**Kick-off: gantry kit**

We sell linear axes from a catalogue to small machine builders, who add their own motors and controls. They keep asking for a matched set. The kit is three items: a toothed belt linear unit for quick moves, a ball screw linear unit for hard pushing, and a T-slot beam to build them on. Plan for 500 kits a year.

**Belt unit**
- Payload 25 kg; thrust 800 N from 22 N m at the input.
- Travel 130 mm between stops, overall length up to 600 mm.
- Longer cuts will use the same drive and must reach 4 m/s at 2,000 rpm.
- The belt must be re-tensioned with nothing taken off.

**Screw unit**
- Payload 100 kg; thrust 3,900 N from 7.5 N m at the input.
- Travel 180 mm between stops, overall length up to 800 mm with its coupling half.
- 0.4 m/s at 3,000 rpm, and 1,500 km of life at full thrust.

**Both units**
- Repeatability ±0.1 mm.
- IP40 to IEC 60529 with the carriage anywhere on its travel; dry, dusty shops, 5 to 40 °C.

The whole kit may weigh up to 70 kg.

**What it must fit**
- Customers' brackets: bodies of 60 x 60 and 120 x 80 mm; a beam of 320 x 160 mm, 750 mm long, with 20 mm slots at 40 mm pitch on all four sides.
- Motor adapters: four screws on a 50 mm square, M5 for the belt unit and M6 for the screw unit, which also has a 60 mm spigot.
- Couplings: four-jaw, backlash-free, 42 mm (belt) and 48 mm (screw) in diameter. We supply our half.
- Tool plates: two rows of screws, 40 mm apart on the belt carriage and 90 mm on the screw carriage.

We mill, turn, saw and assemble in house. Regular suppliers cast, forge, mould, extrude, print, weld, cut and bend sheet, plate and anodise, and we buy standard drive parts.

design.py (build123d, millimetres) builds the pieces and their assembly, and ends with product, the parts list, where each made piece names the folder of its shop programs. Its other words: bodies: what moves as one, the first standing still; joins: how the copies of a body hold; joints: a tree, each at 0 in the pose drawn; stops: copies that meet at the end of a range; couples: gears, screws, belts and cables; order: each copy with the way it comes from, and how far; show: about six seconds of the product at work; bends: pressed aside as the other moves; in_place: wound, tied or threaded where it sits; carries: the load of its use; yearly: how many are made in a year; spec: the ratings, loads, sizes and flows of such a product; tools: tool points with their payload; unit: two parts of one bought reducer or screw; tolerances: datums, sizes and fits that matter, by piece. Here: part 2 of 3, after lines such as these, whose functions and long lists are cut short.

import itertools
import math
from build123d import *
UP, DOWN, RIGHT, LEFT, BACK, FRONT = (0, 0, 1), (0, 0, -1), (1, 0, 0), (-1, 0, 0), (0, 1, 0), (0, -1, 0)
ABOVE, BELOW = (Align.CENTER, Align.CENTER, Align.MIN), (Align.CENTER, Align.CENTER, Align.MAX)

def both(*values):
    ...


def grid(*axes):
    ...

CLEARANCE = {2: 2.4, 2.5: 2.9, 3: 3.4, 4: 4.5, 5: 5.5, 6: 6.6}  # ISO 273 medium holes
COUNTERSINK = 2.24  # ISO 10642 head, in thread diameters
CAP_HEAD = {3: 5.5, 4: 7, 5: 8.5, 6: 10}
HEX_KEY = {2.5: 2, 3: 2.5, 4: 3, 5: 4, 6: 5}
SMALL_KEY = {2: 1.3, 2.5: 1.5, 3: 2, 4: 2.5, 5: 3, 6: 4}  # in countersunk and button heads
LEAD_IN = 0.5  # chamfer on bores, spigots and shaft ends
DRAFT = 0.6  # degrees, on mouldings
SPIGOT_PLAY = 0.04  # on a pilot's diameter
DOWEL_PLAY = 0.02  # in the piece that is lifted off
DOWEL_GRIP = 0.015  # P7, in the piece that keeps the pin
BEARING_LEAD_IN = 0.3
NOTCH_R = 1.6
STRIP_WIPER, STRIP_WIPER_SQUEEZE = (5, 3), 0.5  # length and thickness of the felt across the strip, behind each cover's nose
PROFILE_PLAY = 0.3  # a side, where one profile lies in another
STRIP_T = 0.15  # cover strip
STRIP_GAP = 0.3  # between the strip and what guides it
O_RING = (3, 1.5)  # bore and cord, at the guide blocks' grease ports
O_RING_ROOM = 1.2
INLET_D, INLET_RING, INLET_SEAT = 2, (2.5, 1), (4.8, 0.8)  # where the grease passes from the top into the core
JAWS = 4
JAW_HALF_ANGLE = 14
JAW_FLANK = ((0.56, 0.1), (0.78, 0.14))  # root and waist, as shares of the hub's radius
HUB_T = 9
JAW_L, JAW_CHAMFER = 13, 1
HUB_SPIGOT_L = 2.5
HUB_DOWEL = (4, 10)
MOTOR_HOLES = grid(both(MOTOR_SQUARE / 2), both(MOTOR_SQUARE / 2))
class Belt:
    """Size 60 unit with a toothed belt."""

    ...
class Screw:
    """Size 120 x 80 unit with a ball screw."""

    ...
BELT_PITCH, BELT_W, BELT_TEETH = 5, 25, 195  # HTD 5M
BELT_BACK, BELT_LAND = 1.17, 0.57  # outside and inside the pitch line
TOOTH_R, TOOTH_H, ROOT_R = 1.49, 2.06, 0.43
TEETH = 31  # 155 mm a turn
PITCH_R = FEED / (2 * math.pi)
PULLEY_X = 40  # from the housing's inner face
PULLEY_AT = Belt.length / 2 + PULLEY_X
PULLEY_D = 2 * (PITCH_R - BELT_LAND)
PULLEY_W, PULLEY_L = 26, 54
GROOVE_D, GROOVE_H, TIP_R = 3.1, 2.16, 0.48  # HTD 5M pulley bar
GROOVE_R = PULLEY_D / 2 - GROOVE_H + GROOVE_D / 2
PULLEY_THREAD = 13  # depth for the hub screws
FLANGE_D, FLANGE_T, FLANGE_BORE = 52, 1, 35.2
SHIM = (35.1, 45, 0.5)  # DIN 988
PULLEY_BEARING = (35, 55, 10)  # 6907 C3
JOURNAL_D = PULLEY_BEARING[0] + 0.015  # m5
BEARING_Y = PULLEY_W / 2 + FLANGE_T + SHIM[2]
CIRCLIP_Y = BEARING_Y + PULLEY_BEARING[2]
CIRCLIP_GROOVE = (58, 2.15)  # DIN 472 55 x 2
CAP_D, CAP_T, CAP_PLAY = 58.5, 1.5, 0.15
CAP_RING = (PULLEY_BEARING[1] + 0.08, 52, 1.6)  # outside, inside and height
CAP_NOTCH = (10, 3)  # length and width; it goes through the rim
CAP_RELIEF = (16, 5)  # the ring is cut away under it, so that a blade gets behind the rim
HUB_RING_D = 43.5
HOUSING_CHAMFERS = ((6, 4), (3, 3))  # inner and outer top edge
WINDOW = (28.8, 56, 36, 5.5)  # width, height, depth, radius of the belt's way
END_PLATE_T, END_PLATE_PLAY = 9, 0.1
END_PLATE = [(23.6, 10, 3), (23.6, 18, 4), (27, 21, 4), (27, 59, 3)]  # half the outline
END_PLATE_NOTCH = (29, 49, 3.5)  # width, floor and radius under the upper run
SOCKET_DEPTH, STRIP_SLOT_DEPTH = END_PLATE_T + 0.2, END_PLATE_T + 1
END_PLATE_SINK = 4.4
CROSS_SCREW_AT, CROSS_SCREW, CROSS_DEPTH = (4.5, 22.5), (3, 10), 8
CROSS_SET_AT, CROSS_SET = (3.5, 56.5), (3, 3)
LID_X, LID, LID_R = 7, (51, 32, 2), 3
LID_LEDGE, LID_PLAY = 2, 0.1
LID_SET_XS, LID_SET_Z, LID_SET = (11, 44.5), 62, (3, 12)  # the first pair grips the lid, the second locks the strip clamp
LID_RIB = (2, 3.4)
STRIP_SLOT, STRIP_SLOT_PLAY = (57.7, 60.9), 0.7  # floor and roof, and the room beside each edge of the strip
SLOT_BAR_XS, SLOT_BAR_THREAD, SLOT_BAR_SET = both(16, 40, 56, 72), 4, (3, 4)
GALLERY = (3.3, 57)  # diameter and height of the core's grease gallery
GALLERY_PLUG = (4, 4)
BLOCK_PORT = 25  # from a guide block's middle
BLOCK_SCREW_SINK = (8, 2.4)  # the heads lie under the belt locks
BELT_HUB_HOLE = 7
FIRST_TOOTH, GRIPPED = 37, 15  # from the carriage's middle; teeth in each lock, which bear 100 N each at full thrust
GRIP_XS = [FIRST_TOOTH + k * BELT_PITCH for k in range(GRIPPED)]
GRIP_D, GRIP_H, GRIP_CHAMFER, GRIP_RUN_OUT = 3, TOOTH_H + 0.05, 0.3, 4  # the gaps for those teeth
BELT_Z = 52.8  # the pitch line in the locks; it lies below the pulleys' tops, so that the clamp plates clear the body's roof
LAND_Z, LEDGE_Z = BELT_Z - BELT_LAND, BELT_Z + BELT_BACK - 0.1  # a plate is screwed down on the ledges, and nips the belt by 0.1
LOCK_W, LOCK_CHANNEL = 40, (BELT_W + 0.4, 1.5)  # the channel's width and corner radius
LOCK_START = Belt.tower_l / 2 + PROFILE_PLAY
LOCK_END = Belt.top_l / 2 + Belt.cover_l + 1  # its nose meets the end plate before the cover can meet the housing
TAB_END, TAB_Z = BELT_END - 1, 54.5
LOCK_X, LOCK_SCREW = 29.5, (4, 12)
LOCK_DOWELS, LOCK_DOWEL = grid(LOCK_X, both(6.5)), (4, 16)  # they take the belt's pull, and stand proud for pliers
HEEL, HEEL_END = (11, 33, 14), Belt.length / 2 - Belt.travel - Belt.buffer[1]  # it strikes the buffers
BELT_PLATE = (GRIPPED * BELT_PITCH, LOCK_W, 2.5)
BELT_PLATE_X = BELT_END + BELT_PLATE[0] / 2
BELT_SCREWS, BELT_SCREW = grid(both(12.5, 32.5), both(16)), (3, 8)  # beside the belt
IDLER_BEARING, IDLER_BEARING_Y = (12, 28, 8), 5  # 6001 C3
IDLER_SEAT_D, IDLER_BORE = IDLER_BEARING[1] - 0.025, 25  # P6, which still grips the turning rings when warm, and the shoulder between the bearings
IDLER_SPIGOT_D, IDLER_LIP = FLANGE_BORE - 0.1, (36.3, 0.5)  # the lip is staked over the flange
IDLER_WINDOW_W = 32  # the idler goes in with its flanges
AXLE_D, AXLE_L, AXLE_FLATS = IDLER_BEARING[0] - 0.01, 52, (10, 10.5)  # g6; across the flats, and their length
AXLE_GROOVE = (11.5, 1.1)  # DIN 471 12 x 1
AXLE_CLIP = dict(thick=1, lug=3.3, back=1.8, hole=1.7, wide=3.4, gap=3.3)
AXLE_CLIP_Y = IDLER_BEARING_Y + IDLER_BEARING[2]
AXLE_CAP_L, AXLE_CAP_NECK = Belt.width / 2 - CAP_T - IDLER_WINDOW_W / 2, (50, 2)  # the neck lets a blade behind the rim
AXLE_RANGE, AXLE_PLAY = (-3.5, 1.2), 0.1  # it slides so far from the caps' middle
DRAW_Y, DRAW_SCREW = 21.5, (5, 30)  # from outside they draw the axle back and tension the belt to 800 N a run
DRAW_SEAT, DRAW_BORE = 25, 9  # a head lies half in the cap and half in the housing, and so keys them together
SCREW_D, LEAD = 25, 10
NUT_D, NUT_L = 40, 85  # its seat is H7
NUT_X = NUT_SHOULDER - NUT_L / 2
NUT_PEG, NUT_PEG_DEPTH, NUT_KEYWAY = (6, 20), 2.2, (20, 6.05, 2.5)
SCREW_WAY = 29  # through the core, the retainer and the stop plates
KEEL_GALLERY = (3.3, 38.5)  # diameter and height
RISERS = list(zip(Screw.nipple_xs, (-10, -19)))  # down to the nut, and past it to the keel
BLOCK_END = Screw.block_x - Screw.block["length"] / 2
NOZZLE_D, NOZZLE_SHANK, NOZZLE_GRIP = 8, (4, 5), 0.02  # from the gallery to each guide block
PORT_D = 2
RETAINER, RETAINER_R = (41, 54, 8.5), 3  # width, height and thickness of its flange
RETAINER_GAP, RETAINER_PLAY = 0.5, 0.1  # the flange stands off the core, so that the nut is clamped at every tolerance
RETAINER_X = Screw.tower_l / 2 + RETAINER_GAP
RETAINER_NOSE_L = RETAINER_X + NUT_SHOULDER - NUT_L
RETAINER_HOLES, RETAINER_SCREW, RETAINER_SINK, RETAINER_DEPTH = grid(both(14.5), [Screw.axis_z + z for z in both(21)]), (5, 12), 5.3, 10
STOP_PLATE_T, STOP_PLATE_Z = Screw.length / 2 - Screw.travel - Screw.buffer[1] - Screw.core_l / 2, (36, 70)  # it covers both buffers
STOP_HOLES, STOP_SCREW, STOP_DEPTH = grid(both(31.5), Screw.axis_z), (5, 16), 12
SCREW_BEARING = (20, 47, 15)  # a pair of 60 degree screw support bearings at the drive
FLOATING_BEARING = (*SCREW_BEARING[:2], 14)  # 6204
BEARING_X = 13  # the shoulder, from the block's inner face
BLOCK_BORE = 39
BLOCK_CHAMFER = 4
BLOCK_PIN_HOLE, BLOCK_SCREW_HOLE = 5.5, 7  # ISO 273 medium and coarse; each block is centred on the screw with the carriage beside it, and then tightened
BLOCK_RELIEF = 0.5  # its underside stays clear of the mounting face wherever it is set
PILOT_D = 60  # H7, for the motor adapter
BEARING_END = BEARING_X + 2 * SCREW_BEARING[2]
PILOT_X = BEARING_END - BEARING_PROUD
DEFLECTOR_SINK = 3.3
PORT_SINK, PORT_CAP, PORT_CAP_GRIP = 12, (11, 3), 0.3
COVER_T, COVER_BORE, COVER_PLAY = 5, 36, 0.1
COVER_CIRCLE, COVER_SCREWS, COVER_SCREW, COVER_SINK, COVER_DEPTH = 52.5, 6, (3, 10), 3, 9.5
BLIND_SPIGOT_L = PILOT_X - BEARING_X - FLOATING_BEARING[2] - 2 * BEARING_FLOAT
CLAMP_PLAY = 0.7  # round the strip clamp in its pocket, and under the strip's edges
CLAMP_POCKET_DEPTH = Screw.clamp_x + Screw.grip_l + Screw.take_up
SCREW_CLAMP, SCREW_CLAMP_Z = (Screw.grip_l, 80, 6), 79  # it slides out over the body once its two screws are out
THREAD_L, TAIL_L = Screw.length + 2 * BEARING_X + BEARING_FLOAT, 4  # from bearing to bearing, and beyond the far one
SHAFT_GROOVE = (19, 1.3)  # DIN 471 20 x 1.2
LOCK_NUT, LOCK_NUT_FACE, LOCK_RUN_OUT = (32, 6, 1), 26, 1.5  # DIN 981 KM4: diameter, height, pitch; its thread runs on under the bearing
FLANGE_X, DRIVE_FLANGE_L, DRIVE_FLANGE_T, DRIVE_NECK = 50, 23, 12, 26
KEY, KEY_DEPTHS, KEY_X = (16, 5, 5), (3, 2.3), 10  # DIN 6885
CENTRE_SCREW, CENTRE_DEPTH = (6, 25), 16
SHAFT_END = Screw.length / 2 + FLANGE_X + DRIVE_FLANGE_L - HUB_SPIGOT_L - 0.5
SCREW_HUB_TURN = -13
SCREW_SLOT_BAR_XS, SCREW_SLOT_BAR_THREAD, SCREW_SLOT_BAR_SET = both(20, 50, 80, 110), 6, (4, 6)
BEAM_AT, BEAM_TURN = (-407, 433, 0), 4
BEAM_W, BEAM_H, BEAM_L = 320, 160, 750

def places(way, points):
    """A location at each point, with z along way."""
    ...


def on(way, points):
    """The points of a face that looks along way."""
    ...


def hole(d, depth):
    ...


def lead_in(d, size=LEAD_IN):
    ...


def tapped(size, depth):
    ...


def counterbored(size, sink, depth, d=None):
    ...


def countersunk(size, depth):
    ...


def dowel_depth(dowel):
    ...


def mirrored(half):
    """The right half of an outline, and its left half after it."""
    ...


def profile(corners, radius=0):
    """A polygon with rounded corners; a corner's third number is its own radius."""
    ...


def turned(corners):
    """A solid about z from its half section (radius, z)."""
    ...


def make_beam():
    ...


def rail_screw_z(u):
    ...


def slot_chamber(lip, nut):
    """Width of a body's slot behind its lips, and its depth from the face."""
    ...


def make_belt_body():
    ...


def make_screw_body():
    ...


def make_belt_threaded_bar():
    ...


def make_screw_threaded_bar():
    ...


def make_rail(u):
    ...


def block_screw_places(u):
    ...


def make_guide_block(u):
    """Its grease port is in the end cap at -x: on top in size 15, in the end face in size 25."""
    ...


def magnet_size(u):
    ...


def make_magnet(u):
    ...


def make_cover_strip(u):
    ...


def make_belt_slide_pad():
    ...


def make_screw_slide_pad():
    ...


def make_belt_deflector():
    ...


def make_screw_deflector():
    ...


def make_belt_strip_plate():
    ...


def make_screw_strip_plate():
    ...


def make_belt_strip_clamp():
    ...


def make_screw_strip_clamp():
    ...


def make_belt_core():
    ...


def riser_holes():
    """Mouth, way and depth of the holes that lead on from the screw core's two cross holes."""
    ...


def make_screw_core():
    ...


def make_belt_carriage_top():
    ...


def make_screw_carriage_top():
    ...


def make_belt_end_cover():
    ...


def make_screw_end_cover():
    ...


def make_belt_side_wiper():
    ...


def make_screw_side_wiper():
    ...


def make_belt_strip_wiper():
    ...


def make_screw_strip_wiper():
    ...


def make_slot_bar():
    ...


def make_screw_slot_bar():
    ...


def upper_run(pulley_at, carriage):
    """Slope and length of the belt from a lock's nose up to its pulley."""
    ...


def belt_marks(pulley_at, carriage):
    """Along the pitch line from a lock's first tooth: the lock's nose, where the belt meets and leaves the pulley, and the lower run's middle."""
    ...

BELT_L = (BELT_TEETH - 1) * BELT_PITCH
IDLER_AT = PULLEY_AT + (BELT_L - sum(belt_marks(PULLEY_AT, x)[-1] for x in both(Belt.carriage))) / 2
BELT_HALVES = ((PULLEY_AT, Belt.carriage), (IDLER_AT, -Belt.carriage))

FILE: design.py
def belt_point(s, out):
    """The point s along the pitch line from the first tooth, round the pulley and the idler, and out outside that line."""
    far = s > belt_marks(*BELT_HALVES[0])[-1]
    (pulley_at, carriage), s = BELT_HALVES[far], BELT_L - s if far else s
    (nose, meets, leaves, _), slope, r = belt_marks(pulley_at, carriage), upper_run(pulley_at, carriage)[0], PITCH_R + out
    angle = (min(max(s, meets), leaves) - meets) / PITCH_R - slope
    x, z = pulley_at + r * math.sin(angle), r * math.cos(angle)
    if s <= nose:
        x, z = carriage + FIRST_TOOTH + s, BELT_Z - Belt.axis_z + out
    elif s < meets:
        x, z = x - (meets - s) * math.cos(slope), z - (meets - s) * math.sin(slope)
    elif s > leaves:
        x -= s - leaves
    return -x if far else x, z


def tooth_points():
    """A tooth as three arcs, in (along, below the land): a root fillet, the round crown, and the other fillet."""
    reach, drop = TOOTH_R + ROOT_R, TOOTH_H - TOOTH_R - ROOT_R
    root, turn = math.sqrt(reach**2 - drop**2), math.pi / 2 + math.asin(drop / reach)
    side = [(root - ROOT_R * math.sin(a), ROOT_R * (1 - math.cos(a))) for a in (0, turn / 2, turn)]
    return [(-along, below) for along, below in side] + [(0, TOOTH_H)] + side[::-1]


def make_belt():
    start, end = -BELT_PITCH / 2, BELT_L + BELT_PITCH / 2
    near, far = (belt_marks(*half)[:3] for half in BELT_HALVES)
    back = [start, *near, *[BELT_L - s for s in far[::-1]], end]
    teeth = [[belt_point(k * BELT_PITCH + along, -BELT_LAND - below) for along, below in tooth_points()] for k in range(BELT_TEETH)]
    lands = [belt_point(start, -BELT_LAND), *[tooth[k] for tooth in teeth for k in (0, -1)], belt_point(end, -BELT_LAND)]
    with BuildPart() as belt:
        with BuildSketch(Plane.XZ):
            with BuildLine():
                for a, b in zip(back, back[1:]):
                    if a == near[1] or b == BELT_L - far[1]:
                        ThreePointArc(*[belt_point(s, BELT_BACK) for s in (a, (a + b) / 2, b)])
                    else:
                        Line(belt_point(a, BELT_BACK), belt_point(b, BELT_BACK))
                for s in (start, end):
                    Line(belt_point(s, BELT_BACK), belt_point(s, -BELT_LAND))
                add([Edge.make_line(a, b) for a, b in zip(lands[::2], lands[1::2])])
                add([Edge.make_three_point_arc(*tooth[k : k + 3]) for tooth in teeth for k in (0, 2, 4)])
            make_face()
        extrude(amount=BELT_W / 2, both=True)
    return belt.part


def pulley_turn(end):
    """The angle of a pulley's first groove, seen from the front, at which it meshes with the belt."""
    past = -belt_marks(*BELT_HALVES[end])[1] % BELT_PITCH + 5 * BELT_PITCH
    return 90 - (1, -1)[end] * math.degrees(past / PITCH_R - upper_run(*BELT_HALVES[end])[0])


def hub_holes(u):
    """A hub's two screws and its dowel."""
    return grid(both(u.hub_circle / 2), 0), (0, -u.hub_circle / 2)


def pulley_section():
    """The toothed bar from which pulley and idler are turned."""
    with BuildSketch() as section:
        Circle(PULLEY_D / 2)
        with PolarLocations(GROOVE_R, TEETH):
            Circle(GROOVE_D / 2, mode=Mode.SUBTRACT)
        fillet(section.vertices().filter_by(lambda v: math.hypot(v.X, v.Y) > PULLEY_D / 2 - TIP_R / 2), TIP_R)
    return section.sketch


def make_pulley():
    u, end = Belt, PULLEY_L / 2
    screws, dowel = hub_holes(u)
    with BuildPart() as pulley:
        Cylinder(JOURNAL_D / 2, PULLEY_L)
        chamfer(pulley.edges().filter_by(GeomType.CIRCLE), LEAD_IN)
        extrude(pulley_section(), amount=PULLEY_W / 2, both=True)
        for side in (-1, 1):
            with on((0, 0, side), [(0, 0, side * end)]):
                hole(u.hub_pilot, end)
                lead_in(u.hub_pilot)
        with on(UP, [(x, y, end) for x, y in screws]):
            tapped(u.hub_screw[0], PULLEY_THREAD)
        with on(UP, [(*dowel, end)]):
            hole(HUB_DOWEL[0] - DOWEL_GRIP, dowel_depth(HUB_DOWEL))
    return pulley.part


def idler_end(lip_d):
    """Where a spigot ends; the lip takes the same metal before and after staking."""
    return PULLEY_W / 2 + FLANGE_T + IDLER_LIP[1] * (IDLER_LIP[0] ** 2 - IDLER_SEAT_D**2) / (lip_d**2 - IDLER_SEAT_D**2)


def idler(lip_d):
    end = idler_end(lip_d)
    with BuildPart() as part:
        extrude(pulley_section(), amount=PULLEY_W / 2, both=True)
        Cylinder(IDLER_SPIGOT_D / 2, PULLEY_W + 2 * FLANGE_T)
        for side in (-1, 1):
            with on((0, 0, side), [(0, 0, side * end)]):
                Cylinder(lip_d / 2, end - PULLEY_W / 2 - FLANGE_T, align=BELOW)
                hole(IDLER_BORE, end)
                hole(IDLER_SEAT_D, end - IDLER_BEARING_Y)
                lead_in(IDLER_SEAT_D)
    return part.part


def make_idler():
    return idler(IDLER_LIP[0])


def make_idler_axle():
    r, end, (across, flat_l) = AXLE_D / 2, AXLE_L / 2, AXLE_FLATS
    groove_r, groove_end = AXLE_GROOVE[0] / 2, AXLE_CLIP_Y + AXLE_GROOVE[1]
    half = [(r, AXLE_CLIP_Y), (groove_r, AXLE_CLIP_Y), (groove_r, groove_end), (r, groove_end), (r, end - LEAD_IN), (r - LEAD_IN, end), (0, end)]
    with BuildPart() as axle:
        add(turned([(x, -z) for x, z in half[::-1]] + half))
        with Locations(*grid(0, both(across), both(end - flat_l / 2))):
            Box(AXLE_D, across, flat_l, mode=Mode.SUBTRACT)
        with on(RIGHT, grid(r, 0, both(DRAW_Y))):
            hole(DRAW_SCREW[0], AXLE_D)
    return axle.part


def make_pulley_flange():
    with BuildPart() as flange:
        Cylinder(FLANGE_D / 2, FLANGE_T, align=ABOVE)
        Hole(FLANGE_BORE / 2)
    return flange.part


def clamp_screw_places():
    return [(BELT_PLATE_X + x, y) for x, y in BELT_SCREWS]


def tooth_gap():
    """It lies across the lock's channel, and runs out in the ledges."""
    r, out = GRIP_D / 2, GRIP_RUN_OUT / 2
    half = [(0, -GRIP_H), (r, -GRIP_H, r), (r, -GRIP_CHAMFER), (out, out - r - GRIP_CHAMFER), (out, TAB_Z - LAND_Z), (0, TAB_Z - LAND_Z)]
    with BuildPart() as gap:
        with BuildSketch(Plane.XZ):
            add(profile(mirrored(half[1:-1])))
        extrude(amount=BELT_W / 2, both=True)
        with Locations(*grid(0, both(BELT_W / 2))):
            add(turned(half))
    return gap.part


def make_belt_lock():
    u, length, (channel_w, channel_r) = Belt, LOCK_END - LOCK_START, LOCK_CHANNEL
    with BuildPart() as lock:
        with Locations((LOCK_START + length / 2, 0, u.foot_top)):
            Box(length, LOCK_W, TAB_Z - u.foot_top, align=ABOVE)
        with Locations((HEEL_END - HEEL[0] / 2, 0, u.foot_top)):
            Box(*HEEL, align=BELOW)
        with Locations((TAB_END + length / 2, 0, LEDGE_Z)):
            Box(length, LOCK_W, u.height, align=ABOVE, mode=Mode.SUBTRACT)
        with BuildSketch(Plane.XY.offset(LAND_Z)):
            with Locations((TAB_END + length / 2, 0)):
                RectangleRounded(length, channel_w, channel_r)
        extrude(amount=LEDGE_Z - LAND_Z, mode=Mode.SUBTRACT)
        with Locations(*grid(GRIP_XS, 0, LAND_Z)):
            add(tooth_gap(), mode=Mode.SUBTRACT)
        with on(UP, [(x, y, LEDGE_Z) for x, y in clamp_screw_places()]):
            hole(BELT_SCREW[0], LEDGE_Z - u.foot_top)
        with on(UP, [(LOCK_X, 0, TAB_Z)]):
            hole(CLEARANCE[LOCK_SCREW[0]], TAB_Z - u.foot_top)
        with on(UP, [(x, y, TAB_Z) for x, y in LOCK_DOWELS]):
            hole(LOCK_DOWEL[0] + DOWEL_PLAY, TAB_Z - u.foot_top)
    return lock.part


def make_belt_clamp_plate():
    length, wide, thick = BELT_PLATE
    with BuildPart() as plate:
        with BuildSketch():
            RectangleRounded(length, wide, 2)
        extrude(amount=thick)
        with on(UP, [(x, y, thick) for x, y in BELT_SCREWS]):
            countersunk(BELT_SCREW[0], thick)
    return plate.part


def end_plate_outline(play=0):
    with BuildSketch() as outline:
        add(profile(mirrored(END_PLATE)))
        if play:
            offset(amount=play)
        else:
            with Locations((0, END_PLATE_NOTCH[1])):
                RectangleRounded(END_PLATE_NOTCH[0], Belt.height, END_PLATE_NOTCH[2], align=(Align.CENTER, Align.MIN), mode=Mode.SUBTRACT)
    return outline.sketch


def make_end_plate():
    u = Belt
    with BuildPart() as plate:
        with BuildSketch(Plane.YZ):
            add(end_plate_outline())
        extrude(amount=END_PLATE_T)
        chamfer(plate.faces().sort_by(Axis.X)[-1].edges(), LEAD_IN)
        with on(RIGHT, [(END_PLATE_T, y, z) for y, z in u.ports]):
            counterbored(u.port_screw[0], END_PLATE_SINK, END_PLATE_T)
        with on(RIGHT, [(END_PLATE_T, y, z) for y, z in u.body_dowels]):
            hole(u.body_dowel[0] + DOWEL_PLAY, END_PLATE_T)
        with on(RIGHT, [(END_PLATE_T, y, z) for y, z in u.buffer_places]):
            hole(u.buffer[2], END_PLATE_T)
        for side in (-1, 1):
            with on((0, side, 0), [(CROSS_SCREW_AT[0], side * END_PLATE[-1][0], CROSS_SCREW_AT[1])]):
                tapped(CROSS_SCREW[0], CROSS_DEPTH)
    return plate.part


def notch_sizes(u):
    """Place, length, height and depth of the rooms at the ends of the body's slots, through which the square nuts go in."""
    return [(z, length, *slot_chamber(lip, nut)) for (z, _, lip, nut), length in zip(u.slots, u.notches)]


def slot_notches(u):
    for (z, length, high, deep), side in grid(notch_sizes(u), both(1)):
        with BuildSketch(Plane.XZ.offset(side * u.width / 2)) as notch:
            with Locations((0, z)):
                RectangleRounded(2 * length, high, NOTCH_R)
        extrude(notch.sketch, amount=-side * deep, mode=Mode.SUBTRACT)


def housing_outline():
    u = Belt
    (inner_x, inner_z), (outer_x, outer_z) = HOUSING_CHAMFERS
    return [(0, 0), (u.end_l, 0), (u.end_l, u.end_h - outer_z), (u.end_l - outer_x, u.end_h), (inner_x, u.end_h), (0, u.end_h - inner_z)]


def strip_slot():
    with BuildSketch() as slot:
        with Locations((0, sum(STRIP_SLOT) / 2)):
            SlotOverall(Belt.strip_w + 2 * STRIP_SLOT_PLAY, STRIP_SLOT[1] - STRIP_SLOT[0])
    return slot.sketch


def housing(driven):
    u, w = Belt, Belt.width / 2
    lid_l, lid_w, lid_t = LID
    with BuildPart() as part:
        with BuildSketch(Plane.XZ):
            add(profile(housing_outline()))
        extrude(amount=w, both=True)
        with BuildSketch(Plane.YZ):  # socket for the end plate
            add(end_plate_outline(END_PLATE_PLAY))
        extrude(amount=SOCKET_DEPTH, mode=Mode.SUBTRACT)
        with BuildSketch(Plane.YZ):  # the belt's way
            with Locations((0, u.axis_z)):
                RectangleRounded(WINDOW[0] if driven else IDLER_WINDOW_W, WINDOW[1], WINDOW[3])
        extrude(amount=WINDOW[2], mode=Mode.SUBTRACT)
        with BuildSketch(Plane.YZ):  # the strip's way
            add(strip_slot())
        extrude(amount=STRIP_SLOT_DEPTH, mode=Mode.SUBTRACT)
        slot_notches(u)
        for length, depth in ((lid_l, lid_t), (lid_l - LID_LEDGE, u.end_h - u.height + u.clamp_floor)):  # lid seat, strip clamp pocket
            with BuildSketch(Plane.XY.offset(u.end_h)):
                with Locations((LID_X, 0)):
                    RectangleRounded(length, lid_w, LID_R, align=(Align.MIN, Align.CENTER))
            extrude(amount=-depth, mode=Mode.SUBTRACT)
        with on(RIGHT, [(u.end_l, y, z) for y, z in u.pull_holes]):
            counterbored(u.pull_screw[0], u.pull_sink, u.end_l - LID_X - lid_l + 2 * LID_LEDGE)
        with on(FRONT, [(PULLEY_X, -w, u.axis_z)]):
            hole(PULLEY_BEARING[1], u.width)  # H7
        if not driven:  # the ways to the tension screws
            with on(RIGHT, grid(u.end_l, both(DRAW_Y), u.axis_z)):
                hole(DRAW_BORE, u.end_l - PULLEY_X)
        for side in (-1, 1):
            way, y = (0, side, 0), side * w
            with on(way, [(PULLEY_X, y, u.axis_z)]):
                hole(CAP_D, CAP_T)
            with on(way, [(PULLEY_X, y - side * CAP_T, u.axis_z)]):
                lead_in(PULLEY_BEARING[1], BEARING_LEAD_IN)
            if driven:
                with on(way, [(PULLEY_X, side * (CIRCLIP_Y + CIRCLIP_GROOVE[1]), u.axis_z)]):
                    hole(*CIRCLIP_GROOVE)
            with on(way, [(PULLEY_X + x, y, u.axis_z + z) for x, z in MOTOR_HOLES]):
                tapped(u.motor_thread, u.motor_depth)
            with on(way, grid(LID_SET_XS, y, LID_SET_Z)):
                hole(LID_SET[0], w - lid_w / 2 + 1)
            with on(way, [(CROSS_SET_AT[0], y, CROSS_SET_AT[1])]):
                hole(CROSS_SCREW[0], END_PLATE_T)
            with on(way, [(CROSS_SCREW_AT[0], y, CROSS_SCREW_AT[1])]):
                countersunk(CROSS_SCREW[0], END_PLATE_T)
    return part.part


def make_pulley_housing():
    return housing(True)


def make_idler_housing():
    return housing(False)


def make_housing_lid():
    length, wide, thick = LID
    with BuildPart() as lid:
        with BuildSketch():
            with Locations((length / 2, 0)):
                RectangleRounded(length - 2 * LID_PLAY, wide - 2 * LID_PLAY, LID_R)
        extrude(amount=thick, taper=DRAFT)
        with BuildSketch():  # the rib that the set screws grip
            with Locations((LID_SET_XS[0] - LID_X, 0)):
                Rectangle(LID_RIB[0], wide - 2 * LID_PLAY)
        extrude(amount=-LID_RIB[1], taper=DRAFT)
    return lid.part


def cap_slots(length, wide):
    """Two, in a cap's rim."""
    with BuildSketch() as slots:
        with Locations(*grid(0, both(CAP_D / 2))):
            SlotOverall(length, 2 * wide)
    return slots.sketch


def bore_cap(bore):
    ring_d, inside, high = CAP_RING
    with BuildPart() as cap:
        Cylinder(CAP_D / 2 - CAP_PLAY, CAP_T, align=ABOVE)
        Cylinder(ring_d / 2, high, align=BELOW)
        chamfer(cap.edges().sort_by(Axis.Z)[0], BEARING_LEAD_IN)
        hole(inside, high)
        extrude(cap_slots(*CAP_NOTCH), amount=CAP_T, mode=Mode.SUBTRACT)  # for prising it out
        extrude(cap_slots(*CAP_RELIEF), amount=-high, mode=Mode.SUBTRACT)
        if bore:
            Hole(bore / 2)
    return cap.part


def axle_slot():
    with BuildSketch() as slot:
        with Locations((sum(AXLE_RANGE) / 2, 0)):
            RectangleRounded(AXLE_RANGE[1] - AXLE_RANGE[0] + IDLER_BEARING[0], AXLE_FLATS[0] + AXLE_PLAY, 3.2)
    return slot.sketch


def axle_slot_depth():
    return (AXLE_L - IDLER_WINDOW_W) / 2 + PROFILE_PLAY


def make_axle_cap():
    """It guides the idler's axle and seats its tension screw; x points to the housing's end."""
    rim, r, (neck_d, neck_l) = CAP_D / 2 - CAP_PLAY, (PULLEY_BEARING[1] - SPIGOT_PLAY) / 2, AXLE_CAP_NECK
    with BuildPart() as cap:
        add(turned([
            (0, -AXLE_CAP_L), (r - LEAD_IN, -AXLE_CAP_L), (r, LEAD_IN - AXLE_CAP_L), (r, -neck_l),
            (neck_d / 2, -neck_l), (neck_d / 2, 0), (rim, 0), (rim, CAP_T), (0, CAP_T),
        ]))
        extrude(cap_slots(*CAP_NOTCH), amount=CAP_T, mode=Mode.SUBTRACT)
        with BuildSketch(Plane.XY.offset(-AXLE_CAP_L)):
            add(axle_slot())
        extrude(amount=axle_slot_depth(), mode=Mode.SUBTRACT)
        with on(RIGHT, [(r, 0, DRAW_Y + CAP_T - Belt.width / 2)]):
            counterbored(DRAW_SCREW[0], r - DRAW_SEAT, r, DRAW_BORE)
    return cap.part


def make_bore_cap():
    return bore_cap(0)


def make_hub_ring():
    return bore_cap(HUB_RING_D)


# ================================================================ jaw hubs
def jaw_outlines(u):
    """Four jaws with hollow flanks, for the spider of a backlash-free coupling."""
    r, half = u.hub_d / 2, math.radians(JAW_HALF_ANGLE)
    rim, root, waist = [(r * x, r * y) for x, y in ((math.cos(half), math.sin(half)), *JAW_FLANK)]
    with BuildSketch() as jaw:
        with BuildLine():
            ThreePointArc(rim, (r, 0), (rim[0], -rim[1]))
            for side in (-1, 1):
                ThreePointArc(*[(x, side * y) for x, y in (rim, waist, root)])
            Line(root, (root[0], -root[1]))
        make_face()
    with BuildSketch() as jaws:
        with PolarLocations(0, JAWS, 180 / JAWS):
            add(jaw.sketch)
    return jaws.sketch


def hub_sink(u):
    return u.hub_screw[0] + (0 if u is Belt else 1)


def jaw_hub(u):
    screws, dowel = hub_holes(u)
    with BuildPart() as hub:
        Cylinder(u.hub_d / 2, HUB_T, align=ABOVE)
        Cylinder((u.hub_pilot - SPIGOT_PLAY) / 2, HUB_SPIGOT_L, align=BELOW)
        spigot_end, back, _ = hub.edges().filter_by(GeomType.CIRCLE).group_by(Axis.Z)
        chamfer([spigot_end[0], back.sort_by(SortBy.RADIUS)[-1]], LEAD_IN)
        with BuildSketch(Plane.XY.offset(HUB_T)):
            add(jaw_outlines(u))
        extrude(amount=JAW_L)
        chamfer(hub.edges().group_by(Axis.Z)[-1], JAW_CHAMFER)  # they lead the spider on
        with on(UP, [(x, y, HUB_T) for x, y in screws]):
            counterbored(u.hub_screw[0], hub_sink(u), HUB_T)
        with on(DOWN, [(*dowel, 0)]):
            hole(HUB_DOWEL[0] + DOWEL_PLAY, dowel_depth(HUB_DOWEL))
        with on(UP, [(0, 0, HUB_T)]):
            if u is Belt:
                hole(BELT_HUB_HOLE, HUB_T + HUB_SPIGOT_L)
            else:
                countersunk(CENTRE_SCREW[0], HUB_T + HUB_SPIGOT_L)
    return hub.part


def make_belt_jaw_hub():
    return jaw_hub(Belt)


def make_screw_jaw_hub():
    return jaw_hub(Screw)


# ================================================================ screw drive
def make_ball_screw():
    """Along z, with the drive end up."""
    half, r, c = Screw.length / 2, SCREW_BEARING[0] / 2, LEAD_IN
    fixed, end_r, crest = half + BEARING_X, Screw.hub_pilot / 2 - 0.01, SCREW_D / 2
    floating = fixed - THREAD_L
    clip = floating - FLOATING_BEARING[2]
    tail, groove_r, groove_z = clip - TAIL_L, SHAFT_GROOVE[0] / 2, clip - SHAFT_GROOVE[1]
    with BuildPart() as screw:
        add(turned([
            (0, tail), (r - c, tail), (r, tail + c), (r, groove_z), (groove_r, groove_z), (groove_r, clip), (r, clip), (r, floating), (crest, floating), (crest, fixed),
            (r, fixed), (r, half + FLANGE_X - c), (r - c, half + FLANGE_X), (end_r, half + FLANGE_X), (end_r, SHAFT_END - c), (end_r - c, SHAFT_END), (0, SHAFT_END),
        ]))
        with BuildSketch(key_plane()):
            SlotOverall(*KEY[:2])
        extrude(amount=KEY[2], mode=Mode.SUBTRACT)
        with on(UP, [(0, 0, SHAFT_END)]):
            hole(CENTRE_SCREW[0], CENTRE_DEPTH)
    return screw.part


def key_plane():
    return Plane((0, Screw.hub_pilot / 2 - KEY_DEPTHS[0], Screw.length / 2 + FLANGE_X + KEY_X), UP, BACK)


def make_ball_nut():
    u = Screw
    with BuildPart() as nut:
        Cylinder(NUT_D / 2 - 0.01, NUT_L, rotation=(0, 90, 0))
        chamfer(nut.edges().filter_by(GeomType.CIRCLE), 0.8)
        Cylinder(SCREW_D / 2 + 0.05, NUT_L, rotation=(0, 90, 0), mode=Mode.SUBTRACT)
        with BuildSketch(Plane.XZ.offset(-NUT_D / 2)):
            SlotOverall(*NUT_KEYWAY[:2])
        extrude(amount=NUT_KEYWAY[2], mode=Mode.SUBTRACT)
        x, y = RISERS[0]
        mouth = (x - NUT_X, y, math.sqrt((NUT_D / 2) ** 2 - y**2))
        with on((0, *mouth[1:]), [mouth]):  # grease hole
            hole(4, (NUT_D - SCREW_D) / 2 + 1)
    return nut.part


def retainer_outline():
    """Its flange, with a notch over the grease nozzle."""
    with BuildSketch() as outline:
        with Locations((0, Screw.axis_z)):
            RectangleRounded(*RETAINER[:2], RETAINER_R)
        SlotCenterToCenter(2 * KEEL_GALLERY[1], NOZZLE_D + 2 * PROFILE_PLAY, rotation=90, mode=Mode.SUBTRACT)
    return outline.sketch


def make_nut_retainer():
    """Its nose presses the nut against the shoulder in the core."""
    u, face = Screw, RETAINER[2]
    with BuildPart() as retainer:
        with BuildSketch(Plane.YZ):
            add(retainer_outline())
        extrude(amount=face)
        with on(LEFT, [(0, 0, u.axis_z)]):
            Cylinder((NUT_D - RETAINER_PLAY) / 2, RETAINER_NOSE_L, align=ABOVE)
        chamfer(retainer.edges().sort_by(Axis.X)[0], LEAD_IN)
        with on(RIGHT, [(face, 0, u.axis_z)]):
            hole(SCREW_WAY, face + RETAINER_NOSE_L)
        with on(RIGHT, [(face, y, z) for y, z in RETAINER_HOLES]):
            counterbored(RETAINER_SCREW[0], RETAINER_SINK, face)
    return retainer.part


def nozzle_l():
    return BLOCK_END - Screw.tower_l / 2


def make_grease_nozzle():
    r, length = (NOZZLE_SHANK[0] + NOZZLE_GRIP) / 2, NOZZLE_SHANK[1]
    with BuildPart() as nozzle:
        add(turned([(0, -length), (r - BEARING_LEAD_IN, -length), (r, BEARING_LEAD_IN - length), (r, 0), (NOZZLE_D / 2, 0), (NOZZLE_D / 2, nozzle_l()), (0, nozzle_l())]))
        Hole(PORT_D / 2)
    return nozzle.part


def stop_plate_outline():
    u, (low, high) = Screw, STOP_PLATE_Z
    with BuildSketch() as outline:
        with Locations((0, (low + high) / 2)):
            RectangleRounded(u.foot_w, high - low, 3)
        SlotCenterPoint((0, high), (0, u.axis_z), SCREW_WAY, mode=Mode.SUBTRACT)
    return outline.sketch


def make_stop_plate():
    with BuildPart() as plate:
        with BuildSketch(Plane.YZ):
            add(stop_plate_outline())
        extrude(amount=STOP_PLATE_T)
        with on(RIGHT, [(STOP_PLATE_T, y, z) for y, z in STOP_HOLES]):
            countersunk(STOP_SCREW[0], STOP_PLATE_T)
    return plate.part


def block_outline():
    u, c = Screw, BLOCK_CHAMFER
    return mirrored([(u.width / 2, BLOCK_RELIEF), (u.width / 2, u.end_h - c), (u.width / 2 - c, u.end_h)])


def cover_screw_places():
    return [(place.position.X, place.position.Y) for place in PolarLocations(COVER_CIRCLE / 2, COVER_SCREWS).local_locations]


def clamp_pocket():
    """It follows the strip clamp's bar, its plates and its ears, so that no way leads round them to the screw."""
    u, (_, wide, high) = Screw, SCREW_CLAMP
    ear, roof = (wide - u.strip_w) / 2 - STRIP_GAP, SCREW_CLAMP_Z + high + CLAMP_PLAY
    rooms = [(0, wide + 2 * CLAMP_PLAY, u.height - CLAMP_PLAY), (0, u.opening, u.height - u.clamp_floor)]
    rooms += [(y, ear + 2 * CLAMP_PLAY, SCREW_CLAMP_Z - CLAMP_PLAY) for y in both((wide - ear) / 2)]
    with BuildSketch() as pocket:
        for y, width, floor in rooms:
            with Locations((y, floor)):
                RectangleRounded(width, roof - floor, NOTCH_R, align=(Align.CENTER, Align.MIN))
    return pocket.sketch

def make_bearing_block():
    u, face = Screw, Screw.end_l
    with BuildPart() as block:
        with BuildSketch(Plane.YZ):
            add(profile(block_outline()))
        extrude(amount=face)
        with on(RIGHT, [(face, 0, u.axis_z)]):
            hole(BLOCK_BORE, face)
            hole(SCREW_BEARING[1], face - BEARING_X)  # H7
            hole(PILOT_D, face - PILOT_X)
            lead_in(PILOT_D)
        with on(RIGHT, [(PILOT_X, 0, u.axis_z)]):
            lead_in(SCREW_BEARING[1], BEARING_LEAD_IN)
        with on(RIGHT, [(PILOT_X, y, u.axis_z + z) for y, z in cover_screw_places()]):
            tapped(COVER_SCREW[0], COVER_DEPTH)
        with on(RIGHT, [(face, y, u.axis_z + z) for y, z in MOTOR_HOLES]):
            tapped(u.motor_thread, u.motor_depth)
        with on(RIGHT, [(face, y, z) for y, z in u.ports]):
            hole(PORT_CAP[0], PORT_SINK)
            hole(BLOCK_SCREW_HOLE, face)
        with on(RIGHT, [(face, y, z) for y, z in u.pull_holes]):
            counterbored(u.pull_screw[0], u.pull_sink, face, u.pull_bore)
        with BuildSketch(Plane.YZ):
            add(clamp_pocket())
        extrude(amount=CLAMP_POCKET_DEPTH, mode=Mode.SUBTRACT)
        slot_notches(u)
        with on(LEFT, [(0, y, z) for y, z in u.body_dowels]):
            hole(BLOCK_PIN_HOLE, dowel_depth(u.body_dowel))
        with on(LEFT, [(0, y, z) for y, z in u.buffer_places]):
            tapped(u.buffer[2], u.buffer[3] + 2)
    return block.part


def bearing_cover(blind):
    with BuildPart() as cover:
        Cylinder((PILOT_D - COVER_PLAY) / 2, COVER_T, align=ABOVE)
        if blind:  # its spigot leaves the floating bearing a little room
            Cylinder((SCREW_BEARING[1] - COVER_PLAY) / 2, BLIND_SPIGOT_L, align=BELOW)
            hole(BLOCK_BORE, BLIND_SPIGOT_L)
        else:
            Hole(COVER_BORE / 2)
        chamfer(cover.faces().sort_by(Axis.Z)[-1].edges() + [cover.faces().sort_by(Axis.Z)[0].outer_wire().edge()], LEAD_IN)
        with on(UP, [(x, y, COVER_T) for x, y in cover_screw_places()]):
            counterbored(COVER_SCREW[0], COVER_SINK, COVER_T)
    return cover.part


def make_bearing_cover():
    return bearing_cover(False)


def make_blind_cover():
    return bearing_cover(True)


def make_drive_flange():
    u = Screw
    screws, dowel = hub_holes(u)
    with BuildPart() as flange:
        Cylinder(DRIVE_NECK / 2, DRIVE_FLANGE_L, align=BELOW)
        Cylinder(u.hub_d / 2, DRIVE_FLANGE_T, align=BELOW)
        hole(u.hub_pilot, DRIVE_FLANGE_L)  # H7
        chamfer(flange.edges().filter_by(GeomType.CIRCLE).filter_by(lambda e: abs(e.center().Z + DRIVE_FLANGE_T) > 0.1 or e.radius > DRIVE_NECK / 2 + 1), LEAD_IN)
        Box(KEY[1], u.hub_pilot / 2 + KEY_DEPTHS[1], DRIVE_FLANGE_L, align=(Align.CENTER, Align.MIN, Align.MAX), mode=Mode.SUBTRACT)
        with on(UP, [(x, y, 0) for x, y in screws]):
            hole(u.hub_screw[0], DRIVE_FLANGE_T)
        with on(UP, [(*dowel, 0)]):
            hole(HUB_DOWEL[0] - DOWEL_GRIP, dowel_depth(HUB_DOWEL))
    return flange.part


# ================================================================ standard parts
def socket(size, top, depth):
    with BuildSketch(Plane.XY.offset(top)) as hexagon:
        RegularPolygon(size / 2, 6, major_radius=False)
    extrude(hexagon.sketch, amount=-depth, mode=Mode.SUBTRACT)


def shank(d, length):
    tip = min(0.12 * d, 0.6)
    return [(0, -length), (d / 2 - tip, -length), (d / 2, tip - length)]


def make_cap_screw(d, length):
    r = CAP_HEAD[d] / 2
    with BuildPart() as screw:
        add(turned(shank(d, length) + [(d / 2, 0), (r, 0), (r, 0.9 * d), (0.9 * r, d), (0, d)]))
        socket(HEX_KEY[d], d, 0.55 * d)
    return screw.part


def make_countersunk_screw(d, length):
    r = COUNTERSINK * d / 2
    with BuildPart() as screw:
        add(turned(shank(d, length) + [(d / 2, d / 2 - r), (r, 0), (0, 0)]))
        socket(SMALL_KEY[d], 0, 0.44 * d)
    return screw.part


def make_button_screw(d, length):
    with BuildPart() as screw:
        add(turned(shank(d, length) + [(d / 2, 0), (0.95 * d, 0), (0.95 * d, 0.08 * d), (0.75 * d, 0.36 * d), (0.42 * d, 0.55 * d), (0, 0.55 * d)]))
        socket(SMALL_KEY[d], 0.55 * d, 0.33 * d)
    return screw.part


def make_set_screw(d, length):
    with BuildPart() as screw:
        add(turned(shank(d, length) + [(d / 2, 0), (0, 0)]))
        socket(d / 2, 0, min(0.39 * length, d))
    return screw.part


def make_dowel(d, length):
    with BuildPart() as pin:
        Cylinder(d / 2, length, align=ABOVE)
        chamfer(pin.edges().filter_by(GeomType.CIRCLE), 0.1 * d)
    return pin.part


def make_bearing_ring(bore, outside, width, outer):
    """The outer ring carries the seals and the row of balls."""
    pitch, ball = (bore + outside) / 4, 0.15 * (outside - bore)
    with BuildPart() as ring:
        with BuildSketch(Plane.XZ) as section:
            low, high = (pitch + 0.6 * ball, outside / 2) if outer else (bore / 2, pitch - 0.6 * ball)
            with Locations(((low + high) / 2, width / 2)):
                Rectangle(high - low, width)
            chamfer(section.vertices().group_by(Axis.X)[-1 if outer else 0], 0.3)
            with Locations((pitch, width / 2)):
                if outer:
                    Rectangle(1.2 * ball, width - 1.2, align=(Align.MIN, Align.CENTER))
                    Rectangle(1.2 * ball - 0.2, width - 1.2)
                Circle(ball + (0 if outer else 0.04), mode=Mode.ADD if outer else Mode.SUBTRACT)
        revolve(axis=Axis.Z)
    return ring.part


def make_circlip(groove, band, thick, gap, inside):
    r, way = groove / 2, -1 if inside else 1
    lugs = [(side * (gap / 2 + 0.5 * band), -math.sqrt((r + way * 0.7 * band) ** 2 - (gap / 2 + 0.5 * band) ** 2)) for side in (-1, 1)]
    with BuildPart() as ring:
        with BuildSketch():
            Circle(r if inside else r + band)
            Circle(r - band if inside else r, mode=Mode.SUBTRACT)
            with Locations(*lugs):
                Circle(0.6 * band)
                Circle(0.25 * band, mode=Mode.SUBTRACT)
            Rectangle(gap, groove, align=(Align.CENTER, Align.MAX), mode=Mode.SUBTRACT)
        extrude(amount=thick)
    return ring.part


def make_axle_circlip():
    """It thins toward its lugs."""
    c, inner = AXLE_CLIP, AXLE_GROOVE[0] / 2
    across = (c["gap"] + c["wide"]) / 2
    with BuildPart() as ring:
        with BuildSketch() as flat:
            with Locations((0, 0.2 * c["back"])):
                Circle(inner + 0.8 * c["back"])
            with Locations(*grid(both(across), -0.6 * inner)):
                Rectangle(c["wide"], inner + c["lug"], align=(Align.CENTER, Align.MAX))
            Circle(inner + c["lug"], mode=Mode.INTERSECT)
            Circle(inner, mode=Mode.SUBTRACT)
            Rectangle(c["gap"], inner + 2 * c["lug"], align=(Align.CENTER, Align.MAX), mode=Mode.SUBTRACT)
            fillet(flat.vertices(), 0.15 * c["back"])
            with Locations(*grid(both(across), -math.sqrt((inner + c["lug"] - c["hole"]) ** 2 - across**2))):
                Circle(c["hole"] / 2, mode=Mode.SUBTRACT)
        extrude(amount=c["thick"])
    return ring.part


def make_lock_nut():
    d, high, _ = LOCK_NUT
    with BuildPart() as nut:
        add(turned([(SCREW_BEARING[0] / 2, 0), (LOCK_NUT_FACE / 2, 0), (d / 2, 1.7), (d / 2, high), (SCREW_BEARING[0] / 2, high)]))
        with PolarLocations(d / 2, 4):
            Box(4, 4, high, align=ABOVE, mode=Mode.SUBTRACT)
    return nut.part


def make_shim(bore, outside, thick):
    with BuildPart() as shim:
        Cylinder(outside / 2, thick, align=ABOVE)
        Hole(bore / 2)
    return shim.part


def make_key():
    with BuildPart() as key:
        with BuildSketch():
            SlotOverall(*KEY[:2])
        extrude(amount=KEY[2])
    return key.part


def make_buffer_stud(u):
    d, _, thread, stud = u.buffer
    return turned(shank(thread, stud) + [(thread / 2, 0), (d / 2 - 0.3, 0), (d / 2 - 0.3, d / 10), (0, d / 10)])


def make_buffer_rubber(u):
    d, high, *_ = u.buffer
    return turned([(0, d / 10), (d / 2, d / 10), (d / 2, high, 1.5), (0, high)])


def make_nipple(u):
    """DIN 71412 A in M6; the miniature M4 one has a head of four fifths of its size."""
    d, k = u.nipple_thread, 1 if u is Screw else 0.8
    head = [(3, 3), (2.45, 4.4), (2.45, 5.8), (3.25, 6.8), (3.25, 7.9), (1.6, 10.5), (1, 10.5), (1, 10), (0, 10.3), (0, 3)]
    with BuildPart() as nipple:
        add(turned(shank(d, d - 0.5) + [(d / 2, 0), (0, 0)]))
        with BuildSketch():
            RegularPolygon(u.nipple_hexagon / 2, 6, major_radius=False)
        extrude(amount=3 * k)
        add(turned([(r * k, z * k) for r, z in head]))
        hole(0.4 * d, d)
    return nipple.part


def make_o_ring(bore, cord):
    with BuildPart() as ring:
        Torus((bore + cord) / 2, cord / 2)
    return ring.part


def make_port_cap():
    with BuildPart() as cap:
        Cylinder((PORT_CAP[0] + PORT_CAP_GRIP) / 2, PORT_CAP[1], align=BELOW)
        chamfer(cap.edges().filter_by(GeomType.CIRCLE), 0.3)
    return cap.part


# ================================================================ places
def frame(u):
    return [Location(u.at, u.turn)]


def slide(u):
    return [frame(u)[0] * Pos(u.carriage, 0, 0)]


def slide_ends(u):
    """The carriage's drive end, then its far end."""
    return [slide(u)[0] * Rot(0, 0, turn) for turn in (0, 180)]


def ends(u):
    """The body's drive end, then its far end."""
    return [frame(u)[0] * Rot(0, 0, turn) * Pos(u.length / 2, 0, 0) for turn in (0, 180)]


def fit(part, bases, points=((0, 0, 0),), way=UP):
    """A copy at each point of each base; one that isn't upright has its z along way."""
    return [base * place * part for base in bases for place in (places(way, points) if way != UP else [Pos(*point) for point in points])]


def fit_sides(part, x_z, y):
    """A copy at the front and at the back of both housings of the belt unit."""
    return [copy for base in ends(Belt) for side in (-1, 1) for copy in fit(part, [base], [(x, side * y, z) for x, z in x_z], (0, side, 0))]


def strip_wiper_at(u):
    return u.top_l / 2 + u.cover_l - u.cover_wall - STRIP_WIPER[0] / 2, 0, u.height + STRIP_T - STRIP_WIPER_SQUEEZE


def at_x(x, points):
    return [(x, y, z) for y, z in points]


def at_z(z, points):
    return [(x, y, z) for x, y in points]


PULLEY, IDLER = ([frame(Belt)[0] * Plane((x, 0, Belt.axis_z), RIGHT, FRONT).location * Rot(0, 0, pulley_turn(end))] for end, x in enumerate((PULLEY_AT, -IDLER_AT)))
BORES = [base * Plane((PULLEY_X, 0, Belt.axis_z), RIGHT, (0, side, 0)).location for base in ends(Belt) for side in (-1, 1)]  # z outward; the hub's side first
AXLE_ENDS = [bore * Pos(IDLER_AT - PULLEY_AT, 0, 0) for bore in BORES[2:]]
BELT_HUB = [PULLEY[0] * Pos(0, 0, PULLEY_L / 2)]
SPINDLE = [frame(Screw)[0] * Plane((0, 0, Screw.axis_z), BACK, RIGHT).location * Rot(0, 0, SCREW_HUB_TURN)]
SCREW_HUB = [SPINDLE[0] * Pos(0, 0, Screw.length / 2 + FLANGE_X + DRIVE_FLANGE_L)]
BLOCK_BORES = [base * Plane((0, 0, Screw.axis_z), BACK, RIGHT).location for base in ends(Screw)]
COVER_SEATS = [bore * Pos(0, 0, x) for bore, x in zip(BLOCK_BORES, (BEARING_END, PILOT_X))]

if __name__ == "__main__":
    B, S = Belt, Screw
    assembly = Compound(children=[
        Location(BEAM_AT, BEAM_TURN) * Pos(0, 0, BEAM_H / 2) * make_beam(),  # Beam-1

        *fit(make_belt_body(), frame(B)),  # Belt body
        *fit(make_belt(), frame(B), [(0, 0, B.axis_z)]),  # Toothed belt
        *fit(make_magnet(B), frame(B), grid(0, both((B.strip_w - magnet_size(B)[0]) / 2), B.height)),  # Belt magnet strip
        *fit(make_belt_threaded_bar(), frame(B), [(0, 0, B.bar_top)]),  # Belt threaded bar
        *fit(make_rail(B), frame(B), [(0, 0, B.seat)]),  # Belt rail
        *fit(make_cap_screw(*B.rail_screw), frame(B), grid(B.rail_xs, 0, rail_screw_z(B))),  # Belt rail screw
        *fit(make_guide_block(B), slide_ends(B), [(B.block_x, 0, B.seat)]),  # Belt guide block
        *fit(make_o_ring(*O_RING), slide_ends(B), [(B.block_x - BLOCK_PORT, 0, B.foot_z - O_RING_ROOM / 2)]),  # Belt port seal
        *fit(make_belt_core(), slide(B)),  # Belt core
        *fit(make_button_screw(*B.block_screw), slide(B), at_z(B.foot_top - BLOCK_SCREW_SINK[1], block_screw_places(B))),  # Belt block screw
        *fit(make_set_screw(*GALLERY_PLUG), slide_ends(B), [(B.tower_l / 2, 0, GALLERY[1])], RIGHT),  # Gallery plug
        *fit(make_set_screw(*B.grease_plug), slide(B), grid(B.nipple_xs, -B.wing_w / 2, B.grease_z), FRONT),  # Belt grease plug
        *fit(make_o_ring(*INLET_RING), slide(B), grid(B.nipple_xs, B.inlet_y, B.mount_z - INLET_SEAT[1] / 2)),  # Belt inlet seal
        *fit(make_belt_slide_pad(), slide(B), [(0, 0, B.crest_z)]),  # Belt slide pad
        *fit(make_dowel(*B.top_dowel), slide(B), at_z(B.mount_z - B.top_dowel[1] / 2, B.top_dowels)),  # Belt top dowel
        *fit(make_belt_lock(), slide_ends(B)),  # Belt lock
        *fit(make_dowel(*LOCK_DOWEL), slide_ends(B), at_z(B.foot_z, LOCK_DOWELS)),  # Belt lock dowel
        *fit(make_cap_screw(*LOCK_SCREW), slide_ends(B), [(LOCK_X, 0, TAB_Z)]),  # Belt lock screw
        *fit(make_belt_clamp_plate(), slide_ends(B), [(BELT_PLATE_X, 0, LEDGE_Z)]),  # Belt clamp plate
        *fit(make_countersunk_screw(*BELT_SCREW), slide_ends(B), at_z(LEDGE_Z + BELT_PLATE[2], clamp_screw_places())),  # Belt clamp screw
        *fit(make_belt_carriage_top(), slide(B)),  # Belt carriage top
        *fit(make_cap_screw(*B.mount_screw), slide(B), at_z(B.mount_seat, B.mounts)),  # Belt top screw
        *fit(make_belt_deflector(), slide_ends(B), grid(0, both(B.deflector_y), 0)),  # Belt deflector
        *fit(make_countersunk_screw(*B.deflector_screw), slide_ends(B), grid(B.deflector_xs, both(B.deflector_y), B.top_z)),  # Belt deflector screw
        *fit(make_slot_bar(), slide(B), grid(0, both(B.top_slot_y), B.top_z - B.top_slot[1])),  # Slot bar
        *fit(make_set_screw(*SLOT_BAR_SET), slide(B), grid(0, both(B.top_slot_y), B.top_z - B.top_slot[3] + SLOT_BAR_SET[1])),  # Slot bar set screw
        *fit(make_belt_side_wiper(), slide(B), grid(0, both(B.wiper_y), B.height - B.wiper_squeeze)),  # Belt side wiper
        *fit(make_nipple(B), slide(B), grid(B.nipple_xs, B.nipple_pad[1] - B.width / 2, B.groove_z), FRONT),  # Belt grease nipple
        *fit(make_belt_end_cover(), slide_ends(B), [(B.top_l / 2, 0, 0)]),  # Belt end cover
        *fit(make_belt_strip_wiper(), slide_ends(B), [strip_wiper_at(B)]),  # Belt strip wiper
        *fit(make_cap_screw(*B.cover_screw), slide_ends(B), at_x(B.top_l / 2 + B.cover_grip, B.cover_holes), RIGHT),  # Belt cover screw
        *fit(make_dowel(*B.body_dowel), ends(B), at_x(-B.body_dowel[1] / 2, B.body_dowels), RIGHT),  # Belt body dowel
        *fit(make_end_plate(), ends(B)),  # End plate
        *fit(make_cap_screw(*B.port_screw), ends(B), at_x(END_PLATE_T - END_PLATE_SINK, B.ports), RIGHT),  # End plate screw
        *fit(make_buffer_stud(B), ends(B), at_x(0, B.buffer_places), LEFT),  # Belt buffer stud
        *fit(make_buffer_rubber(B), ends(B), at_x(0, B.buffer_places), LEFT),  # Belt buffer
        *fit(make_pulley_housing(), ends(B)[:1]),  # Pulley housing
        *fit(make_idler_housing(), ends(B)[1:]),  # Idler housing
        *fit_sides(make_countersunk_screw(*CROSS_SCREW), [CROSS_SCREW_AT], B.width / 2),  # Housing screw
        *fit_sides(make_set_screw(*CROSS_SET), [CROSS_SET_AT], END_PLATE[-1][0] + CROSS_SET[1]),  # Housing set screw
        *fit(make_pulley(), PULLEY),  # Pulley
        *fit(make_idler(), IDLER),  # Idler
        *fit(make_pulley_flange(), BORES[:2] + AXLE_ENDS, [(0, 0, PULLEY_W / 2)]),  # Pulley flange
        *fit(make_shim(*SHIM), BORES[:2], [(0, 0, PULLEY_W / 2 + FLANGE_T)]),  # Pulley shim
        *fit(make_bearing_ring(*PULLEY_BEARING, False), BORES[:2], [(0, 0, BEARING_Y)]),  # Pulley bearing inner ring
        *fit(make_bearing_ring(*PULLEY_BEARING, True), BORES[:2], [(0, 0, BEARING_Y)]),  # Pulley bearing outer ring
        *fit(make_circlip(CIRCLIP_GROOVE[0], 5, 2, 8, True), BORES[:2], [(0, 0, CIRCLIP_Y)]),  # Bore circlip
        *fit(make_hub_ring(), BORES[:1], [(0, 0, B.width / 2 - CAP_T)]),  # Hub ring
        *fit(make_bore_cap(), BORES[1:2], [(0, 0, B.width / 2 - CAP_T)]),  # Bore cap
        *fit(make_bearing_ring(*IDLER_BEARING, False), AXLE_ENDS, [(0, 0, IDLER_BEARING_Y)]),  # Idler bearing inner ring
        *fit(make_bearing_ring(*IDLER_BEARING, True), AXLE_ENDS, [(0, 0, IDLER_BEARING_Y)]),  # Idler bearing outer ring
        *fit(make_idler_axle(), AXLE_ENDS[:1]),  # Idler axle
        *fit(make_axle_circlip(), AXLE_ENDS, [(0, 0, AXLE_CLIP_Y)]),  # Axle circlip
        *fit(make_axle_cap(), BORES[2:], [(0, 0, B.width / 2 - CAP_T)]),  # Axle cap
        *fit(make_cap_screw(*DRAW_SCREW), BORES[2:], [(DRAW_SEAT, 0, DRAW_Y)], RIGHT),  # Tension screw
        *fit(make_dowel(*HUB_DOWEL), BELT_HUB, [(*hub_holes(B)[1], -HUB_DOWEL[1] / 2)]),  # Belt hub dowel
        *fit(make_belt_jaw_hub(), BELT_HUB),  # Belt jaw hub
        *fit(make_cap_screw(*B.hub_screw), BELT_HUB, at_z(HUB_T - hub_sink(B), hub_holes(B)[0])),  # Belt hub screw
        *fit(make_cover_strip(B), slide(B)),  # Belt cover strip
        *fit(make_belt_strip_clamp(), ends(B), [(B.clamp_x, 0, 0)]),  # Belt strip clamp
        *fit(make_belt_strip_plate(), ends(B), [(B.clamp_x + B.grip_l / 2, 0, B.height + STRIP_T)]),  # Belt strip plate
        *fit(make_button_screw(*B.clamp_screw), ends(B), grid(B.clamp_x + B.grip_l / 2, B.clamp_ys, B.height + STRIP_T + B.plate[1])),  # Belt strip screw
        *fit(make_cap_screw(*B.pull_screw), ends(B), at_x(B.end_l - B.pull_sink, B.pull_holes), RIGHT),  # Belt strip tension screw
        *fit(make_housing_lid(), ends(B), [(LID_X, 0, B.end_h - LID[2])]),  # Housing lid
        *fit_sides(make_set_screw(*LID_SET), grid(LID_SET_XS, LID_SET_Z), LID[1] / 2 - LID_PLAY + LID_SET[1]),  # Lid set screw

        *fit(make_screw_body(), frame(S)),  # Screw body
        *fit(make_magnet(S), frame(S), grid(0, both((S.strip_w - magnet_size(S)[0]) / 2), S.height)),  # Screw magnet strip
        *fit(make_screw_threaded_bar(), frame(S), [(0, 0, S.bar_top)]),  # Screw threaded bar
        *fit(make_rail(S), frame(S), [(0, 0, S.seat)]),  # Screw rail
        *fit(make_cap_screw(*S.rail_screw), frame(S), grid(S.rail_xs, 0, rail_screw_z(S))),  # Screw rail screw
        *fit(make_guide_block(S), slide_ends(S), [(S.block_x, 0, S.seat)]),  # Screw guide block
        *fit(make_o_ring(*O_RING), slide_ends(S), [(BLOCK_END + O_RING_ROOM / 2, 0, KEEL_GALLERY[1])], RIGHT),  # Screw port seal
        *fit(make_grease_nozzle(), slide_ends(S), [(S.tower_l / 2, 0, KEEL_GALLERY[1])], RIGHT),  # Grease nozzle
        *fit(make_screw_core(), slide(S)),  # Screw core
        *fit(make_cap_screw(*S.block_screw), slide(S), at_z(S.foot_z - S.block["flange"], block_screw_places(S)), DOWN),  # Screw block screw
        *fit(make_ball_screw(), SPINDLE),  # Ball screw
        *fit(make_ball_nut(), slide(S), [(NUT_X, 0, S.axis_z)]),  # Ball nut
        *fit(make_set_screw(*NUT_PEG), slide(S), [(NUT_X, NUT_D / 2 - NUT_PEG_DEPTH + NUT_PEG[1], S.axis_z)], BACK),  # Nut set screw
        *fit(make_nut_retainer(), slide_ends(S)[1:], [(RETAINER_X, 0, 0)]),  # Nut retainer
        *fit(make_cap_screw(*RETAINER_SCREW), slide_ends(S)[1:], at_x(RETAINER_X + RETAINER[2] - RETAINER_SINK, RETAINER_HOLES), RIGHT),  # Retainer screw
        *fit(make_stop_plate(), slide_ends(S), [(S.core_l / 2, 0, 0)]),  # Stop plate
        *fit(make_countersunk_screw(*STOP_SCREW), slide_ends(S), at_x(S.core_l / 2 + STOP_PLATE_T, STOP_HOLES), RIGHT),  # Stop plate screw
        *fit(make_set_screw(*S.grease_plug), slide(S), grid(S.nipple_xs, -S.wing_w / 2, S.grease_z), FRONT),  # Screw grease plug
        *[plug for mouth, way, _ in riser_holes() for plug in fit(make_set_screw(*S.grease_plug), slide(S), [mouth], way)],  # Riser plug
        *fit(make_o_ring(*INLET_RING), slide(S), grid(S.nipple_xs, S.inlet_y, S.mount_z - INLET_SEAT[1] / 2)),  # Screw inlet seal
        *fit(make_screw_slide_pad(), slide(S), [(0, 0, S.crest_z)]),  # Screw slide pad
        *fit(make_dowel(*S.top_dowel), slide(S), at_z(S.mount_z - S.top_dowel[1] / 2, S.top_dowels)),  # Screw top dowel
        *fit(make_screw_carriage_top(), slide(S)),  # Screw carriage top
        *fit(make_cap_screw(*S.mount_screw), slide(S), at_z(S.mount_seat, S.mounts)),  # Screw top screw
        *fit(make_screw_deflector(), slide_ends(S), grid(0, both(S.deflector_y), 0)),  # Screw deflector
        *fit(make_cap_screw(*S.deflector_screw), slide_ends(S), grid(S.deflector_xs, both(S.deflector_y), S.top_z - DEFLECTOR_SINK)),  # Screw deflector screw
        *fit(make_screw_slot_bar(), slide(S), grid(0, both(S.top_slot_y), S.top_z - S.top_slot[1])),  # Screw slot bar
        *fit(make_set_screw(*SCREW_SLOT_BAR_SET), slide(S), grid(0, both(S.top_slot_y), S.top_z - S.top_slot[3] + SCREW_SLOT_BAR_SET[1])),  # Screw slot bar set screw
        *fit(make_screw_side_wiper(), slide(S), grid(0, both(S.wiper_y), S.height - S.wiper_squeeze)),  # Screw side wiper
        *fit(make_nipple(S), slide(S), grid(S.nipple_xs, S.nipple_pad[1] - S.width / 2, S.groove_z), FRONT),  # Screw grease nipple
        *fit(make_screw_end_cover(), slide_ends(S), [(S.top_l / 2, 0, 0)]),  # Screw end cover
        *fit(make_screw_strip_wiper(), slide_ends(S), [strip_wiper_at(S)]),  # Screw strip wiper
        *fit(make_cap_screw(*S.cover_screw), slide_ends(S), at_x(S.top_l / 2 + S.cover_grip, S.cover_holes), RIGHT),  # Screw cover screw
        *fit(make_cover_strip(S), slide(S)),  # Screw cover strip
        *fit(make_screw_strip_clamp(), ends(S), [(S.clamp_x, 0, 0)]),  # Screw strip clamp
        *fit(make_screw_strip_plate(), ends(S), grid(S.clamp_x + S.grip_l / 2, S.plate_ys, S.height - S.plate[1])),  # Screw strip plate
        *fit(make_countersunk_screw(*S.clamp_screw), ends(S), grid(S.clamp_x + S.grip_l / 2, S.clamp_ys, SCREW_CLAMP_Z + SCREW_CLAMP[2])),  # Screw strip screw
        *fit(make_cap_screw(*S.pull_screw), ends(S), at_x(S.end_l - S.pull_sink, S.pull_holes), RIGHT),  # Screw strip tension screw
        *fit(make_dowel(*S.body_dowel), ends(S), at_x(-S.body_dowel[1] / 2, S.body_dowels), RIGHT),  # Screw body dowel
        *fit(make_bearing_block(), ends(S)),  # Bearing block
        *fit(make_cap_screw(*S.port_screw), ends(S), at_x(S.end_l - PORT_SINK, S.ports), RIGHT),  # Bearing block screw
